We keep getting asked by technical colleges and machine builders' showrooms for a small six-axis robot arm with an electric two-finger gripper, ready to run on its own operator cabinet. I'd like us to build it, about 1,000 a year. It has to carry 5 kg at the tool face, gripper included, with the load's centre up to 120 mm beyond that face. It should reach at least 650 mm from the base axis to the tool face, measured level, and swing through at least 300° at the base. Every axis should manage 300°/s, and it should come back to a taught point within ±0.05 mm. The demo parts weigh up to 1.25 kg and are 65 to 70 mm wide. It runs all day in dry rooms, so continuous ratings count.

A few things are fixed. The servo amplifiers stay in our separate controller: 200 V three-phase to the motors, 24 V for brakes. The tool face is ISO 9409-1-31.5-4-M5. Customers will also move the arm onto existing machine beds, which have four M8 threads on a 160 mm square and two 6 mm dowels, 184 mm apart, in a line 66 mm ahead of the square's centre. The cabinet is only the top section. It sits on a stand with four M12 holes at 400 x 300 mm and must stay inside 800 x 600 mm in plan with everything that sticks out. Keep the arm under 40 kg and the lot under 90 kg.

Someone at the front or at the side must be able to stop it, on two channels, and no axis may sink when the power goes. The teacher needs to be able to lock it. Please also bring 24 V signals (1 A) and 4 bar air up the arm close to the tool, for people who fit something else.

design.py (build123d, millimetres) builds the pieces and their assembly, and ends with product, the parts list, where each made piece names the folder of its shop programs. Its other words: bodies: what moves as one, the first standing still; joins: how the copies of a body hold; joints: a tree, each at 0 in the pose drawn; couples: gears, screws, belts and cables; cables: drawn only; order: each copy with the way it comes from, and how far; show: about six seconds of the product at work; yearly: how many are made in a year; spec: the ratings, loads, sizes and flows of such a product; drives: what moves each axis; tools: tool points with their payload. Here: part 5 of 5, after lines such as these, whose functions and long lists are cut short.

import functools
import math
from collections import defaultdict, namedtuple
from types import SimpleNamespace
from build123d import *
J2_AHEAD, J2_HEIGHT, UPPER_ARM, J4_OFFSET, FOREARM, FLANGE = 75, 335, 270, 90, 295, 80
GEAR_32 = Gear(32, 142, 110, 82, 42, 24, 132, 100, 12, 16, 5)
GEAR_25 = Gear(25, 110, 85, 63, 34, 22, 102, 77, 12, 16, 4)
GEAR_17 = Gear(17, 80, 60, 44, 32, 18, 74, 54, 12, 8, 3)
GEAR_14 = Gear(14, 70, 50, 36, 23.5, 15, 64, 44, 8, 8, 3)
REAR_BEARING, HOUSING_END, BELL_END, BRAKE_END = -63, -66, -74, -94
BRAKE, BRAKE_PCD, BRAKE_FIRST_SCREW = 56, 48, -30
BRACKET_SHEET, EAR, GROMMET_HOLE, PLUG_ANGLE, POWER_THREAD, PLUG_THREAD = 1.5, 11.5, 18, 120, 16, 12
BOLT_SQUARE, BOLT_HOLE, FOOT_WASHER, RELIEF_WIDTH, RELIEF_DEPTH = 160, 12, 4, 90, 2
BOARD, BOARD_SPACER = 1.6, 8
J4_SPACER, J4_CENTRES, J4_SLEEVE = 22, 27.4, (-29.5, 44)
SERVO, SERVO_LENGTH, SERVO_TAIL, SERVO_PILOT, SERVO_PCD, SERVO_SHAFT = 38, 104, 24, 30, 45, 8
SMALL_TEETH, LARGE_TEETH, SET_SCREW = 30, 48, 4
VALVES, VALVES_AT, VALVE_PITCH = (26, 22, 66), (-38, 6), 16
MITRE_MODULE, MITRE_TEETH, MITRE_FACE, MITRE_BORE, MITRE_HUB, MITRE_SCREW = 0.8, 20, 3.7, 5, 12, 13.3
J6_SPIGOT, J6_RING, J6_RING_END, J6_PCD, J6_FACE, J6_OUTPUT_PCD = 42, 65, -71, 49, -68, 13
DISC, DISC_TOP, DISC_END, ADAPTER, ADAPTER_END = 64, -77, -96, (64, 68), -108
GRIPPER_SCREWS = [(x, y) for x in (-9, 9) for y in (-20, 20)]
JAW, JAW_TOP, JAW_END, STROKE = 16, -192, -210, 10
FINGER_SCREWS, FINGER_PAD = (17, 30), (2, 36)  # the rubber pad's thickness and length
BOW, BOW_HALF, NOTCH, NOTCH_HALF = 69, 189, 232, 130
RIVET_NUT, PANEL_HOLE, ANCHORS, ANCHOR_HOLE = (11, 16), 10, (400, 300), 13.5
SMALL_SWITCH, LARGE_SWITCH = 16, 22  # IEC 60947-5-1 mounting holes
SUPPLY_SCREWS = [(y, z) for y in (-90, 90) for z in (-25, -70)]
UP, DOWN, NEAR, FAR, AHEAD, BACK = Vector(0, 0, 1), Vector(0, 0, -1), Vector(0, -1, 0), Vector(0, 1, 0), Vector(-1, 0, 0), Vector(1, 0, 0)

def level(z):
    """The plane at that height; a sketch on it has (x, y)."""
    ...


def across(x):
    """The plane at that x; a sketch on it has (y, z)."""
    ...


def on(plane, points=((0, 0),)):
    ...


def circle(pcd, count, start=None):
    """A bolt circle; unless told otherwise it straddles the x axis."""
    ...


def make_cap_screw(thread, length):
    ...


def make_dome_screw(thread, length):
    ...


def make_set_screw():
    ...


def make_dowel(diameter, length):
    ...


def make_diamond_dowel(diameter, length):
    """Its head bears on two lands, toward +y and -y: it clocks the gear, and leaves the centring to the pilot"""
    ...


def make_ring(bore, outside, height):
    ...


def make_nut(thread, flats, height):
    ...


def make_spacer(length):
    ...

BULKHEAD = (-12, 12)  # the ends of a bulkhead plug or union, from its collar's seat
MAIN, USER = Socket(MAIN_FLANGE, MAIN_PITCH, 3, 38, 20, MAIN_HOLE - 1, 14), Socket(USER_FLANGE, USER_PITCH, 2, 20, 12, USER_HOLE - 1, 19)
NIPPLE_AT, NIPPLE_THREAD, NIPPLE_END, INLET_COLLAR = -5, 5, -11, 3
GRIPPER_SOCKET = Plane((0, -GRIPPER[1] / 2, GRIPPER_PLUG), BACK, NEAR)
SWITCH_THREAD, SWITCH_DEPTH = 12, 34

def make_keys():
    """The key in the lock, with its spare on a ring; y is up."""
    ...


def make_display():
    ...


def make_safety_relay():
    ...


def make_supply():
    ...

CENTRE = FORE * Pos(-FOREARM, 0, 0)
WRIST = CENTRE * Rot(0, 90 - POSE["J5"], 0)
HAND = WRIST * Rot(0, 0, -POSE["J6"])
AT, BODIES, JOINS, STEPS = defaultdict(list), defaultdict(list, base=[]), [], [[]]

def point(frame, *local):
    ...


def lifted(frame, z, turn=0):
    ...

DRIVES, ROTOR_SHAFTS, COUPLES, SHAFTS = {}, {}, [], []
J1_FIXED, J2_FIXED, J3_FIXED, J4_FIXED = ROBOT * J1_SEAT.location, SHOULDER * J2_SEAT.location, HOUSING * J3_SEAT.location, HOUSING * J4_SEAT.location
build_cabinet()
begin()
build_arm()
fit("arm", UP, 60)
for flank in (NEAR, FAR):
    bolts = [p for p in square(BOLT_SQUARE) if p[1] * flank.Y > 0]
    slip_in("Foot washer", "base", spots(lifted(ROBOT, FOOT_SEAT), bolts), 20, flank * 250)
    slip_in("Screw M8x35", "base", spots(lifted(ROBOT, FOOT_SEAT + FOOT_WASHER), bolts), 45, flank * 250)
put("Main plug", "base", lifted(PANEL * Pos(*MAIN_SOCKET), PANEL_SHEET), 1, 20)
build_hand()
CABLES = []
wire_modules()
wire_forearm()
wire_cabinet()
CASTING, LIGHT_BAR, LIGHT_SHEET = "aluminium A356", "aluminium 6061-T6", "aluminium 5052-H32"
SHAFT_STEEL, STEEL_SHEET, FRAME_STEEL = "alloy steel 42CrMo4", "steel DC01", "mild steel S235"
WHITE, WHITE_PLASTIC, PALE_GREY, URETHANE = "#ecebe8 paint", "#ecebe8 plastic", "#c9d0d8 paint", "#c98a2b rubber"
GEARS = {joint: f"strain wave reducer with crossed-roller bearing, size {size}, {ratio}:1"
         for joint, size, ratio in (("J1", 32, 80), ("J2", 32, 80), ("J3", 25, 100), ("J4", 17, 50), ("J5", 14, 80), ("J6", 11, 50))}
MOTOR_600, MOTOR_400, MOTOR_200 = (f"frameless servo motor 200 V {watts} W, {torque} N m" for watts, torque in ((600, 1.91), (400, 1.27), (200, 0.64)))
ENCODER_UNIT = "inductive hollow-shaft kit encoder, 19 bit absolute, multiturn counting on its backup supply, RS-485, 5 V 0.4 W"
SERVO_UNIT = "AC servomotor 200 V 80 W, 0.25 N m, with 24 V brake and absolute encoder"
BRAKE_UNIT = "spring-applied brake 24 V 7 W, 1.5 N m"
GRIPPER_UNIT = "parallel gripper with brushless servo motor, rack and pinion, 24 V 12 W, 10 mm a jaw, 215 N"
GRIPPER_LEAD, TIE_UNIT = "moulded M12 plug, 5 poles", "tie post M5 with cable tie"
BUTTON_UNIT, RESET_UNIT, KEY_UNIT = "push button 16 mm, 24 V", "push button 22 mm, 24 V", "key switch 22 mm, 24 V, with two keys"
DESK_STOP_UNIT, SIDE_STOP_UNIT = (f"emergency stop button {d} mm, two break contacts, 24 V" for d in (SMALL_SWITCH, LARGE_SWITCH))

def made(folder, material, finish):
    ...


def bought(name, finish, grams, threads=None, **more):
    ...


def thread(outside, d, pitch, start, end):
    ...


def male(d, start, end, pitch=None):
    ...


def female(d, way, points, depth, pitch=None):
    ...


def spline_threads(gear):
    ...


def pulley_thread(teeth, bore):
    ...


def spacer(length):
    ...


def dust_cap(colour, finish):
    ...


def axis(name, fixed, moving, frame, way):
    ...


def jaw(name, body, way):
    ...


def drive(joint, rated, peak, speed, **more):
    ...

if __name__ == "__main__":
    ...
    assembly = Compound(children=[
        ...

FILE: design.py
        AT["Keys"][0] * make_keys(),  # Keys-1
        AT["Display"][0] * make_display(),  # Display-1
        AT["Safety relay"][0] * make_safety_relay(),  # Safety relay-1
        AT["Supply"][0] * make_supply(),  # Supply-1
        *[place * make_spacer(J4_SPACER) for place in AT["Motor spacer"]],  # Motor spacer
        *[place * make_nut(12, 15, 3) for place in AT["Nut M12"]],  # Nut M12
        *[place * make_nut(16, 19, 4) for place in AT["Nut M16"]],  # Nut M16
        *[place * make_nut(22, 26, 4) for place in AT["Nut M22"]],  # Nut M22
        *[place * make_nut(3, 5.5, 2.4) for place in AT["Nut M3"]],  # Nut M3
        *[place * make_nut(4, 7, 3.2) for place in AT["Nut M4"]],  # Nut M4
        AT["Nut M5"][0] * make_nut(5, 8, 2.7),  # Nut M5-1
        *[place * make_ring(8.4, 16, 1.6) for place in AT["Washer M8"]],  # Washer M8
        *[place * make_ring(8.4, 23, FOOT_WASHER) for place in AT["Foot washer"]],  # Foot washer
        AT["Dowel 3x10"][0] * make_dowel(3, 10),  # Dowel 3x10-1
        *[place * make_diamond_dowel(4, 20) for place in AT["Dowel 4x20"]],  # Dowel 4x20
        *[place * make_dowel(4, 24) for place in AT["Dowel 4x24"]],  # Dowel 4x24
        AT["Dowel 5x12"][0] * make_dowel(5, 12),  # Dowel 5x12-1
        *[place * make_dowel(6, 24) for place in AT["Dowel 6x24"]],  # Dowel 6x24
        *[place * make_set_screw() for place in AT["Set screw"]],  # Set screw
        *[place * make_dome_screw(3, 6) for place in AT["Dome screw M3x6"]],  # Dome screw M3x6
        *[place * make_dome_screw(3, 10) for place in AT["Dome screw M3x10"]],  # Dome screw M3x10
        *[place * make_dome_screw(4, 8) for place in AT["Dome screw M4x8"]],  # Dome screw M4x8
        AT["Dome screw M6x16"][0] * make_dome_screw(6, 16),  # Dome screw M6x16-1
        *[place * make_dome_screw(8, 20) for place in AT["Dome screw M8x20"]],  # Dome screw M8x20
        *[place * make_cap_screw(3, 6) for place in AT["Screw M3x6"]],  # Screw M3x6
        *[place * make_cap_screw(3, 8) for place in AT["Screw M3x8"]],  # Screw M3x8
        *[place * make_cap_screw(3, 10) for place in AT["Screw M3x10"]],  # Screw M3x10
        *[place * make_cap_screw(3, 12) for place in AT["Screw M3x12"]],  # Screw M3x12
        *[place * make_cap_screw(3, 14) for place in AT["Screw M3x14"]],  # Screw M3x14
        *[place * make_cap_screw(3, 16) for place in AT["Screw M3x16"]],  # Screw M3x16
        *[place * make_cap_screw(3, 20) for place in AT["Screw M3x20"]],  # Screw M3x20
        *[place * make_cap_screw(3, 25) for place in AT["Screw M3x25"]],  # Screw M3x25
        *[place * make_cap_screw(4, 6) for place in AT["Screw M4x6"]],  # Screw M4x6
        *[place * make_cap_screw(4, 8) for place in AT["Screw M4x8"]],  # Screw M4x8
        *[place * make_cap_screw(4, 10) for place in AT["Screw M4x10"]],  # Screw M4x10
        *[place * make_cap_screw(4, 12) for place in AT["Screw M4x12"]],  # Screw M4x12
        *[place * make_cap_screw(4, 25) for place in AT["Screw M4x25"]],  # Screw M4x25
        *[place * make_cap_screw(4, 30) for place in AT["Screw M4x30"]],  # Screw M4x30
        *[place * make_cap_screw(4, 35) for place in AT["Screw M4x35"]],  # Screw M4x35
        *[place * make_cap_screw(5, 16) for place in AT["Screw M5x16"]],  # Screw M5x16
        *[place * make_cap_screw(5, 25) for place in AT["Screw M5x25"]],  # Screw M5x25
        *[place * make_cap_screw(5, 35) for place in AT["Screw M5x35"]],  # Screw M5x35
        *[place * make_cap_screw(5, 40) for place in AT["Screw M5x40"]],  # Screw M5x40
        *[place * make_cap_screw(8, 35) for place in AT["Screw M8x35"]],  # Screw M8x35
    ])

product = {
    "name": "Six-axis arm with gripper on its cabinet",
    "yearly": 1000,
    "pieces": {
        "Base": made("base", CASTING, WHITE),
        "Shoulder": made("shoulder", CASTING, WHITE),
        "Upper arm": made("upper_arm", CASTING, WHITE),
        "Elbow housing": made("elbow_housing", CASTING, WHITE),
        "Forearm": made("forearm", CASTING, WHITE),
        "Wrist": made("wrist", CASTING, WHITE),
        "Shoulder lid": made("shoulder_lid", LIGHT_SHEET, WHITE),
        "Elbow lid": made("elbow_lid", LIGHT_SHEET, WHITE),
        "Upper cover": made("upper_cover", "ABS", WHITE_PLASTIC),
        "Lower cover": made("lower_cover", "ABS", WHITE_PLASTIC),
        "Elbow cap": made("elbow_cap", "ABS", WHITE_PLASTIC),
        "Near cheek cover": made("near_cheek_cover", "ABS", WHITE_PLASTIC),
        "Far cheek cover": made("far_cheek_cover", "ABS", WHITE_PLASTIC),
        "Oval plate": made("oval_plate", LIGHT_SHEET, "#85878a paint"),
        "Motor housing 32": made("motor_housing_32", LIGHT_BAR, "aluminium"),
        "End bell 32": made("end_bell_32", LIGHT_BAR, "aluminium"),
        "Harness bracket 32": made("harness_bracket_32", STEEL_SHEET, "zinc steel"),
        "Motor housing 25": made("motor_housing_25", LIGHT_BAR, "aluminium"),
        "End bell 25": made("end_bell_25", LIGHT_BAR, "aluminium"),
        "Harness bracket 25": made("harness_bracket_25", STEEL_SHEET, "zinc steel"),
        "Rotor shaft": made("rotor_shaft", SHAFT_STEEL, "steel"),
        "Cable sleeve": made("cable_sleeve", LIGHT_BAR, "aluminium"),
        "Short sleeve": made("short_sleeve", LIGHT_BAR, "aluminium"),
        "Sleeve guide": made("sleeve_guide", "acetal (POM)", "white plastic"),
        "Stop pin": made("stop_pin", SHAFT_STEEL, "steel"),
        "Stop dog 32": made("stop_dog_32", SHAFT_STEEL, "blackened steel"),
        "Stop dog 25": made("stop_dog_25", SHAFT_STEEL, "blackened steel"),
        "Buffer 32": made("buffer_32", "rubber NBR", "black rubber"),
        "Buffer 25": made("buffer_25", "rubber NBR", "black rubber"),
        "Junction board": made("junction_board", "FR4", "green plastic"),
        "Connector panel": made("connector_panel", STEEL_SHEET, "zinc steel"),
        "J4 motor plate": made("j4_motor_plate", STEEL_SHEET, "zinc steel"),
        "Wrist motor plate": made("wrist_motor_plate", STEEL_SHEET, "zinc steel"),
        "Gear cap": made("gear_cap", LIGHT_BAR, "aluminium"),
        "Trunnion": made("trunnion", LIGHT_BAR, "aluminium"),
        "Bearing holder": made("bearing_holder", LIGHT_BAR, "aluminium"),
        "Adapter disc": made("adapter_disc", LIGHT_BAR, "aluminium"),
        "Adapter plate": made("adapter_plate", LIGHT_BAR, "aluminium"),
        "Finger": made("finger", LIGHT_BAR, "aluminium"),
        "J5 shaft": made("j5_shaft", SHAFT_STEEL, "steel"),
        "Mitre shaft": made("mitre_shaft", SHAFT_STEEL, "steel"),
        "Tool flange": made("tool_flange", SHAFT_STEEL, "blackened steel"),
        "Floor plate": made("floor_plate", FRAME_STEEL, PALE_GREY),
        "Post": made("post", FRAME_STEEL, PALE_GREY),
        "Side rail": made("side_rail", FRAME_STEEL, PALE_GREY),
        "Cross rail": made("cross_rail", FRAME_STEEL, PALE_GREY),
        "Load plate": made("load_plate", FRAME_STEEL, PALE_GREY),
        "Top panel": made("top_panel", "structural steel S355", "#f4f6fa paint"),
        "Front panel": made("front_panel", STEEL_SHEET, PALE_GREY),
        "Rear panel": made("rear_panel", STEEL_SHEET, PALE_GREY),
        "Side panel": made("side_panel", STEEL_SHEET, PALE_GREY),
        "Switch panel": made("switch_panel", STEEL_SHEET, PALE_GREY),
        "Desk plate": made("desk_plate", LIGHT_SHEET, "#a9afb1 paint"),
        "Switch plate": made("switch_plate", LIGHT_SHEET, "#a9afb1 paint"),
        "Circular spline J1": bought(GEARS["J1"], "steel", 1150, spline_threads(GEAR_32)),
        "Flexspline J1": bought(GEARS["J1"], "blackened steel", 1480),
        "Wave generator J1": bought(GEARS["J1"], "steel", 310),
        "Circular spline J2": bought(GEARS["J2"], "steel", 1150, spline_threads(GEAR_32)),
        "Flexspline J2": bought(GEARS["J2"], "blackened steel", 1480),
        "Wave generator J2": bought(GEARS["J2"], "steel", 310),
        "Circular spline J3": bought(GEARS["J3"], "steel", 500, spline_threads(GEAR_25)),
        "Flexspline J3": bought(GEARS["J3"], "blackened steel", 660),
        "Wave generator J3": bought(GEARS["J3"], "steel", 150),
        "Circular spline J4": bought(GEARS["J4"], "steel", 330, spline_threads(GEAR_17)),
        "Flexspline J4": bought(GEARS["J4"], "blackened steel", 480),
        "Wave generator J4": bought(GEARS["J4"], "steel", 190),
        "Circular spline J5": bought(GEARS["J5"], "steel", 150, spline_threads(GEAR_14)),
        "Flexspline J5": bought(GEARS["J5"], "blackened steel", 220),
        "Wave generator J5": bought(GEARS["J5"], "steel", 40),
        "Gear housing J6": bought(GEARS["J6"], "blackened steel", 230),
        "Flexspline J6": bought(GEARS["J6"], "blackened steel", 80, female(3, DOWN, on(level(J6_FACE + 2), circle(J6_OUTPUT_PCD, 4, 0)), 6.5)),
        "Wave generator J6": bought(GEARS["J6"], "steel", 25),
        "Stator 600 W": bought(MOTOR_600, "copper", 570),
        "Rotor 600 W": bought(MOTOR_600, "steel", 410),
        "Stator 400 W": bought(MOTOR_400, "copper", 780),
        "Rotor 400 W": bought(MOTOR_400, "steel", 230),
        "Stator 200 W": bought(MOTOR_200, "copper", 370),
        "Rotor 200 W": bought(MOTOR_200, "steel", 90),
        "Brake": bought(BRAKE_UNIT, "blackened steel", 240, female(3, DOWN, on(level(BRAKE_END), circle(BRAKE_PCD, 3)), 7)),
        "Brake disc": bought(BRAKE_UNIT, "#7a5a3a plastic", 12),
        "Encoder": bought(ENCODER_UNIT, "aluminium", 30),
        "Encoder ring": bought(ENCODER_UNIT, "steel", 20),
        "Servomotor": bought(SERVO_UNIT, "black paint", 600, female(3, UP, on(level(0), circle(SERVO_PCD, 4)), 6)),
        "Servomotor shaft": bought(SERVO_UNIT, "steel", 13),
        "Bearing 684 inner": {"bought": "BEARING 684"},
        "Bearing 684 outer": {"bought": "BEARING 684"},
        "Bearing 688 inner": {"bought": "BEARING 688"},
        "Bearing 688 outer": {"bought": "BEARING 688"},
        "Bearing 6805 inner": {"bought": "BEARING 6805"},
        "Bearing 6805 outer": {"bought": "BEARING 6805"},
        "Bearing 6807 inner": bought("sealed ball bearing 6807, 35 x 47 x 7", "steel", 12),
        "Bearing 6807 outer": bought("sealed ball bearing 6807, 35 x 47 x 7", "steel", 17),
        "Wave spring": bought("wave spring washer 31 x 36.5 x 0.4", "steel", 1, material="spring steel", flexible=True),
        "Bore snap ring": bought("snap ring SB 37 for a bore", "blackened steel", 3, material="spring steel", flexible=True),
        "Shaft snap ring": bought("snap ring SW 25 for a shaft", "blackened steel", 1, material="spring steel", flexible=True),
        "Shim": bought("shim washer DIN 988, 5 x 10 x 0.2", "steel", 0.1),
        "Stop collar": bought("urethane collar 95 Shore A, 12 x 17 x 14", URETHANE, 2, material="TPU"),
        "Wrist buffer": bought("urethane buffer 95 Shore A, 16 x 10", URETHANE, 2.4, material="TPU"),
        "Harness grip": bought("slit cable bush for a 15 mm bore", "black rubber", 0.5, material="rubber NBR"),
        "Sleeve liner": bought("slit edge bush for a 15 mm bore", "white plastic", 0.3, material="PA6"),
        "Motor seal": bought("radial shaft lip seal 25 x 35 x 5", "black rubber", 4, material="rubber FKM"),
        "Output seal": bought("radial shaft lip seal 22 x 30 x 4", "black rubber", 3, material="rubber FKM"),
        "O ring 32": {"bought": "ORING 85x1.5"},
        "O ring 25": {"bought": "ORING 66x1.5"},
        "Pulley 30": bought("timing pulley 2GT, 30 teeth, bore 8", "aluminium", 6, pulley_thread(SMALL_TEETH, SERVO_SHAFT)),
        "Plain pulley": bought("timing pulley 2GT, 30 teeth, bore 8, without flanges", "aluminium", 5, pulley_thread(SMALL_TEETH, SERVO_SHAFT)),
        "Pulley 48": bought("timing pulley 2GT, 48 teeth, bored to order, 24 with a flat", "steel", 18),
        "Belt J4": bought("timing belt 134-2GT-6", "black rubber", 2, material="rubber CR"),
        "Belt J5": bought("timing belt 350-2GT-6", "black rubber", 3, material="rubber CR"),
        "Belt J6": bought("timing belt 304-2GT-6", "black rubber", 3, material="rubber CR"),
        "Mitre gear": bought("hardened steel mitre gear, module 0.8, 20 teeth", "steel", 9,
                             female(3, BACK, [(MITRE_HUB / 2, 0, MITRE_SCREW)], (MITRE_HUB - MITRE_BORE) / 2)),
        "Valves": bought("manifold with two double-solenoid 5/2 valves, 24 V 0.5 W", "grey plastic", 110,
                         female(3, UP, [(s * VALVE_PITCH / 2, 0, 0) for s in (-1, 1)], 7)),
        "Grommet": bought("cable grommet for an 18 mm hole", "black rubber", 1, material="rubber NBR"),
        "Edge grommet": bought("cable grommet for a 46 mm square hole", "grey rubber", 4, material="rubber NBR"),
        "Motor plug": bought("keyed M16 power connector pair with removable crimp contacts, 6 poles, 630 V 16 A", "black plastic", 22,
                             male(POWER_THREAD, 0, BULKHEAD[0], 1)),
        "Air union": bought("bulkhead air union M12 for 4 mm tube", "brass", 18, male(PLUG_THREAD, 0, BULKHEAD[0], 1)),
        "Main socket": bought("keyed flange socket, 48 poles, 250 V 13 A", "#4a4c48 paint", 70, male(MAIN.barrel, 8, MAIN.front, 1.5)),
        "Controller socket": bought("keyed bayonet flange socket with backshell and cable clamp, 48 poles, 250 V 13 A", "#4a4c48 paint", 110),
        "Main plug": bought("keyed angled cable plug, 48 poles, 250 V 13 A", "#3d3f3e paint", 160, female(MAIN.barrel, DOWN, [(0, 0, 8)], 12, 1.5)),
        "Signal socket": bought("keyed flange socket, 19 poles, 30 V 2 A", "#2c2c2c paint", 20, male(USER.barrel, 3, USER.front, 1)),
        "Dust cap": dust_cap("red", "#d8433c plastic"),
        "Black dust cap": dust_cap("black", "black plastic"),
        "Air elbow": bought("swivel air elbow M5 for 4 mm tube", "#cfd0cb plastic", 6, male(5, 0, -4)),
        "Base air elbow": bought("swivel air elbow M5 for 4 mm tube, blue", "#1f5fd0 plastic", 6, male(5, 0, -4)),
        "Air plug": bought("blanking plug M5", "chrome", 1, male(5, 0, -4)),
        "Earth lug": bought("ring terminal M4 for the earth wire", "copper", 0.25),
        "Tie post": bought(TIE_UNIT, "#b9b29c paint", 9, male(5, 0, -6)),
        "Cable tie": bought(TIE_UNIT, "black plastic", 1),
        "Harness post": bought(f"long {TIE_UNIT}", "zinc steel", 11, male(5, 0, -6)),
        "Harness tie": bought(f"long {TIE_UNIT}", "black plastic", 1),
        "Hose nipple": bought("hose nipple M5 for 4 mm tube, with thread sealant", "brass", 1, male(5, 0, -NIPPLE_THREAD)),
        "Air inlet": bought("bulkhead push-in fitting, 4 mm tube to female M5", "brass", 12,
                            male(PLUG_THREAD, 0, BULKHEAD[0], 1) + female(5, UP, [(0, 0, INLET_COLLAR)], 6)),
        "Fuse holder": bought("panel fuse holder with a 5 x 20 fuse, 2 A", "black plastic", 6, male(PLUG_THREAD, 0, BULKHEAD[0], 1)),
        "Rivet nut": bought("flush rivet nut M8, knurled", "zinc steel", 5, female(8, UP, [(0, 0, RIVET_NUT[1])], 10)),
        "Panel spacer": bought("hexagon spacer M3 x 8, tapped through", "brass", 1, female(3, DOWN, [(0, 0, 0)], BOARD_SPACER)),
        "Gripper body": bought(GRIPPER_UNIT, "#44464e paint", 640, female(4, UP, on(level(ADAPTER_END), GRIPPER_SCREWS), 8)),
        "Gripper lid": bought(GRIPPER_UNIT, "aluminium", 60,
                              [thread(True, PLUG_THREAD, 1, *[GRIPPER_SOCKET.offset(z).origin for z in (3, 13)])]),
        "Jaw": bought(GRIPPER_UNIT, "#1668ad paint", 50, female(3, DOWN, [(0, y, JAW_END) for y in FINGER_SCREWS], 7)),
        "Gripper pinion": bought(GRIPPER_UNIT, "steel", 5),
        "Finger pad": bought("rubber pad 60 Shore A, 10 x 36 x 2", "black rubber", 0.9, material="rubber NBR"),
        "Gripper plug nut": bought(GRIPPER_LEAD, "chrome", 8, female(PLUG_THREAD, DOWN, [(0, 0, 5)], 8, 1)),
        "Gripper plug": bought(GRIPPER_LEAD, "black plastic", 8),
        "Button": bought(BUTTON_UNIT, "black plastic", 8, male(SMALL_SWITCH, 0, -SWITCH_THREAD, 1)),
        "Amber cap": bought(BUTTON_UNIT, "#f5a512 plastic", 1),
        "Red cap": bought(BUTTON_UNIT, "#e8202c plastic", 1),
        "Green cap": bought(BUTTON_UNIT, "#109150 plastic", 1),
        "Desk stop": bought(DESK_STOP_UNIT, "black plastic", 16, male(SMALL_SWITCH, 0, -SWITCH_THREAD, 1)),
        "Desk stop knob": bought(DESK_STOP_UNIT, "#d2383c plastic", 6),
        "Side stop": bought(SIDE_STOP_UNIT, "#ecd018 plastic", 35, male(LARGE_SWITCH, 0, -SWITCH_THREAD, 1)),
        "Side stop knob": bought(SIDE_STOP_UNIT, "#dc3a28 plastic", 10),
        "Reset switch": bought(RESET_UNIT, "grey plastic", 20, male(LARGE_SWITCH, 0, -SWITCH_THREAD, 1)),
        "Reset cap": bought(RESET_UNIT, "white plastic", 1),
        "Key switch": bought(KEY_UNIT, "black plastic", 40, male(LARGE_SWITCH, 0, -SWITCH_THREAD, 1)),
        "Keys": bought(KEY_UNIT, "blackened steel", 14),
        "Display": bought("3.5 inch display module with bonding tape, 24 V 2 W", "#8d9294 plastic", 70),
        "Safety relay": bought("two-channel safety relay with terminal strip, 24 V 3 W", "yellow plastic", 260),
        "Supply": bought("enclosed power supply 24 V 240 W, with fused and earthed C14 inlet", "#1f3566 paint", 2400, female(4, AHEAD, on(across(NOTCH), SUPPLY_SCREWS), 8)),
        "Motor spacer": spacer(J4_SPACER),
        "Nut M12": bought("panel nut M12 x 1", "zinc steel", 2, female(12, DOWN, [(0, 0, 0)], 3, 1)),
        "Nut M16": bought("panel nut M16 x 1", "zinc steel", 3.5, female(16, DOWN, [(0, 0, 0)], 4, 1)),
        "Nut M22": bought("panel nut M22 x 1", "zinc steel", 6.5, female(22, DOWN, [(0, 0, 0)], 4, 1)),
        "Nut M3": {"bought": "ISO4032 M3"},
        "Nut M4": {"bought": "ISO4032 M4"},
        "Nut M5": bought("thin nut M5 to ISO 4035", "zinc steel", 1, female(5, DOWN, [(0, 0, 0)], 2.7)),
        "Washer M8": {"bought": "ISO7089 M8", "finish": "stainless steel"},
        "Foot washer": bought("heavy washer DIN 6340 for M8", "zinc steel", 11),
        "Dowel 3x10": {"bought": "ISO2338 3x10"},
        "Dowel 4x20": bought("diamond locating pin 4 x 20, shank m6, relieved head 3.96", "steel", 1.8),
        "Dowel 4x24": {"bought": "ISO2338 4x24"},
        "Dowel 5x12": {"bought": "ISO2338 5x12"},
        "Dowel 6x24": {"bought": "ISO2338 6x24"},
        "Set screw": {"bought": "ISO4026 M3x4"},
        **{name: {"bought": name.replace("Screw", "ISO4762"), "finish": "zinc steel"} for name in AT if name.startswith("Screw")},
        **{name: {"bought": name.replace("Dome screw", "ISO7380"), "finish": "stainless steel"} for name in AT if name.startswith("Dome screw")},
        "Dome screw M6x16": {"bought": "ISO7380 M6x16", "finish": "blackened steel"},  # the J5 stop, of class 10.9
    },
    "bodies": dict(BODIES),
    # Glue is retaining compound in the seats, cyanoacrylate under the finger pads, and bonding tape in the cabinet. All screws of the arm and hand take thread locker.
    # The pressed dowels are m6 in H7 and shut in at both ends; they are drawn at their nominal size
    "joins": JOINS,
    # Zeroing: J1, J2, J3 and J5 are laid against their stops; J4 is levelled on the milled tool panel, and J6 by the flange's dowel hole.
    # The controller keeps the links and the hand clear of each other where two axes together would let them meet.
    "joints": [
        axis("J1", "base", "shoulder", J1_FIXED, UP),
        axis("J2", "shoulder", "upper arm", J2_FIXED, UP),  # further back, the upper arm would meet the turntable
        axis("J3", "upper arm", "elbow", J3_FIXED, UP),
        axis("J4", "elbow", "forearm", J4_FIXED, UP),  # J4 and J6 turn more than once round, and have software limits only
        axis("J5", "forearm", "wrist", CENTRE, NEAR),
        axis("J6", "wrist", "hand", lifted(WRIST, J6_FACE), DOWN),
        jaw("jaws", "far jaw", NEAR),
        jaw("near jaw", "near jaw", FAR),
        *SHAFTS,
    ],
    # J5 carries the mitre pair round, so the J6 motor also makes one turn for each turn of J5; the couples leave that out
    "couples": COUPLES,
    # Motor torque x ratio x 0.7 to 0.75, or the gear's own rating where that is lower; the controller limits the current to it.
    "drives": [
        drive("J1", 76, 228, 328),
        drive("J2", 114, 342, 300),
        drive("J3", 48, 144, 330),
        drive("J4", 14, 42, 375),
        drive("J5", 10, 30, 375),
        drive("J6", 3.5, 8.3, 600, **{"with": "J5"}),
        {"joint": "jaws", "by": ["Gripper body-1", "Jaw-1"], "rated": 140, "peak": 215, "speed": 40},
    ],
    # The 5 kg include the hand, and need their centre within about 110 mm of the flange for long level holds (at 120 mm, J5 needs 10.1 N m against 10). The gripper is for parts up to 1.25 kg.
    "tools": [{"on": "Tool flange-1", "at": list(point(HAND, 0, 0, -FLANGE)), "payload_kg": 5}],
    # Supply rails. The controller, with six servo amplifiers, the brake outputs and the main contactor, stands in a cabinet of
    # its own. Its cables plug into the rear panel in place of the caps, and its fused 230 V outlet feeds the blue supply's inlet.
    # Inside the arm a lead is a greased, unjacketed twist of fine-strand 600 V ETFE cores (0.75 mm2: 1.5 across, 0.5: 1.3, 0.25: 1.1).
    # Their crimp contacts unlatch from the plugs and pass the sleeves. The J1 sleeve is the fullest, at 57%.
    #   200 V three-phase, one amplifier an axis: J1 2.8 A (8.4 A peak), J2 4.2 A (12.6 A), J3 1.6 A (4.8 A), J4 to J6 0.8 A (2.4 A).
    #       Controller socket, 18 mm cable, main socket (13 A a pole), then one orange lead an axis with U, V, W, earth and the
    #       brake pair: 0.75 mm2 to the motor plug of J2, 0.5 mm2 to those of J1 and J3 (16 A; on to the stator in orange, to the
    #       brake in yellow), 0.25 mm2 to the power plugs of J4 to J6.
    #   Earth, yellow-green, 1.5 mm2: from the controller socket to the studs of rear panel and frame, and from the main socket
    #       lug to lug, through no motor plug: connector panel, J1 bracket, J2 bracket, upper arm, J3 bracket, forearm. The other
    #       cabinet panels are bare under their washers, and bonded to the frame by their screws.
    #   24 V brakes, the controller's six brake outputs: 0.3 A each, in the orange leads.
    #   5 V encoders, controller, 0.5 A, fused at 0.75 A on the junction board. Each encoder has a green lead and a screened RS-485
    #       pair of its own to its amplifier. With the supply off, the board's 3.6 V cell keeps all six counting (0.1 mA, three years).
    #   24 V user lines, 1 A: grey lead from the base's signal socket to the forearm's, and on to the four valve coils (20 mA each).
    #   Air, 4 bar: rear union, upper base elbow and inlet, blue tube, manifold; its four outlets and its through port go to the
    #       five tool ports. The electric gripper needs neither, so that socket and the rear union stay unconnected. The lower
    #       base port is a spare without a tube of its own
    #   24 V gripper, controller, 0.5 A, with open and close lines: second rear signal socket, black outer cable, gripper plug.
    #   24 V cabinet, blue supply: red lead through the 2 A fuse to the safety relay's terminals, and from there a grey lead to the
    #       display and to each button. Both stop buttons break both channels of the relay; its contacts go through the first rear
    #       signal socket and drop the main contactor, which cuts the drives and lets the brakes close. Key and reset restart it.
    # Loose runs of the outer cable hang between its three ties; their points ride on the nearest link
    "cables": CABLES,
    # The belts are endless: those of J5 and J6 are laid on with the motor plate loose and tilted, and all are tensioned in the plates' slots
    "order": STEPS[0],
    "show": [
        {"move": {"J1": -32, "J2": 22, "J3": -12, "J5": -10, "J6": -32}, "seconds": 1},
        {"move": {"jaws": STROKE}, "seconds": 0.4},
        {"move": {"J1": 0, "J2": -15, "J3": -35, "J4": 80, "J5": 30, "J6": 90}, "seconds": 1.4},
        {"move": {"J4": -60, "J6": -90}, "seconds": 1},
        {"move": {"J1": 45, "J2": 22, "J3": -12, "J4": 0, "J5": -10, "J6": 45}, "seconds": 1.4},
        {"move": {"jaws": 0}, "seconds": 0.4},
        {"move": {"J1": 0, "J2": 0, "J3": 0, "J5": 0, "J6": 0}, "seconds": 1},
    ],
    "spec": {"grams": 35000 + 1200 + 51000},
}
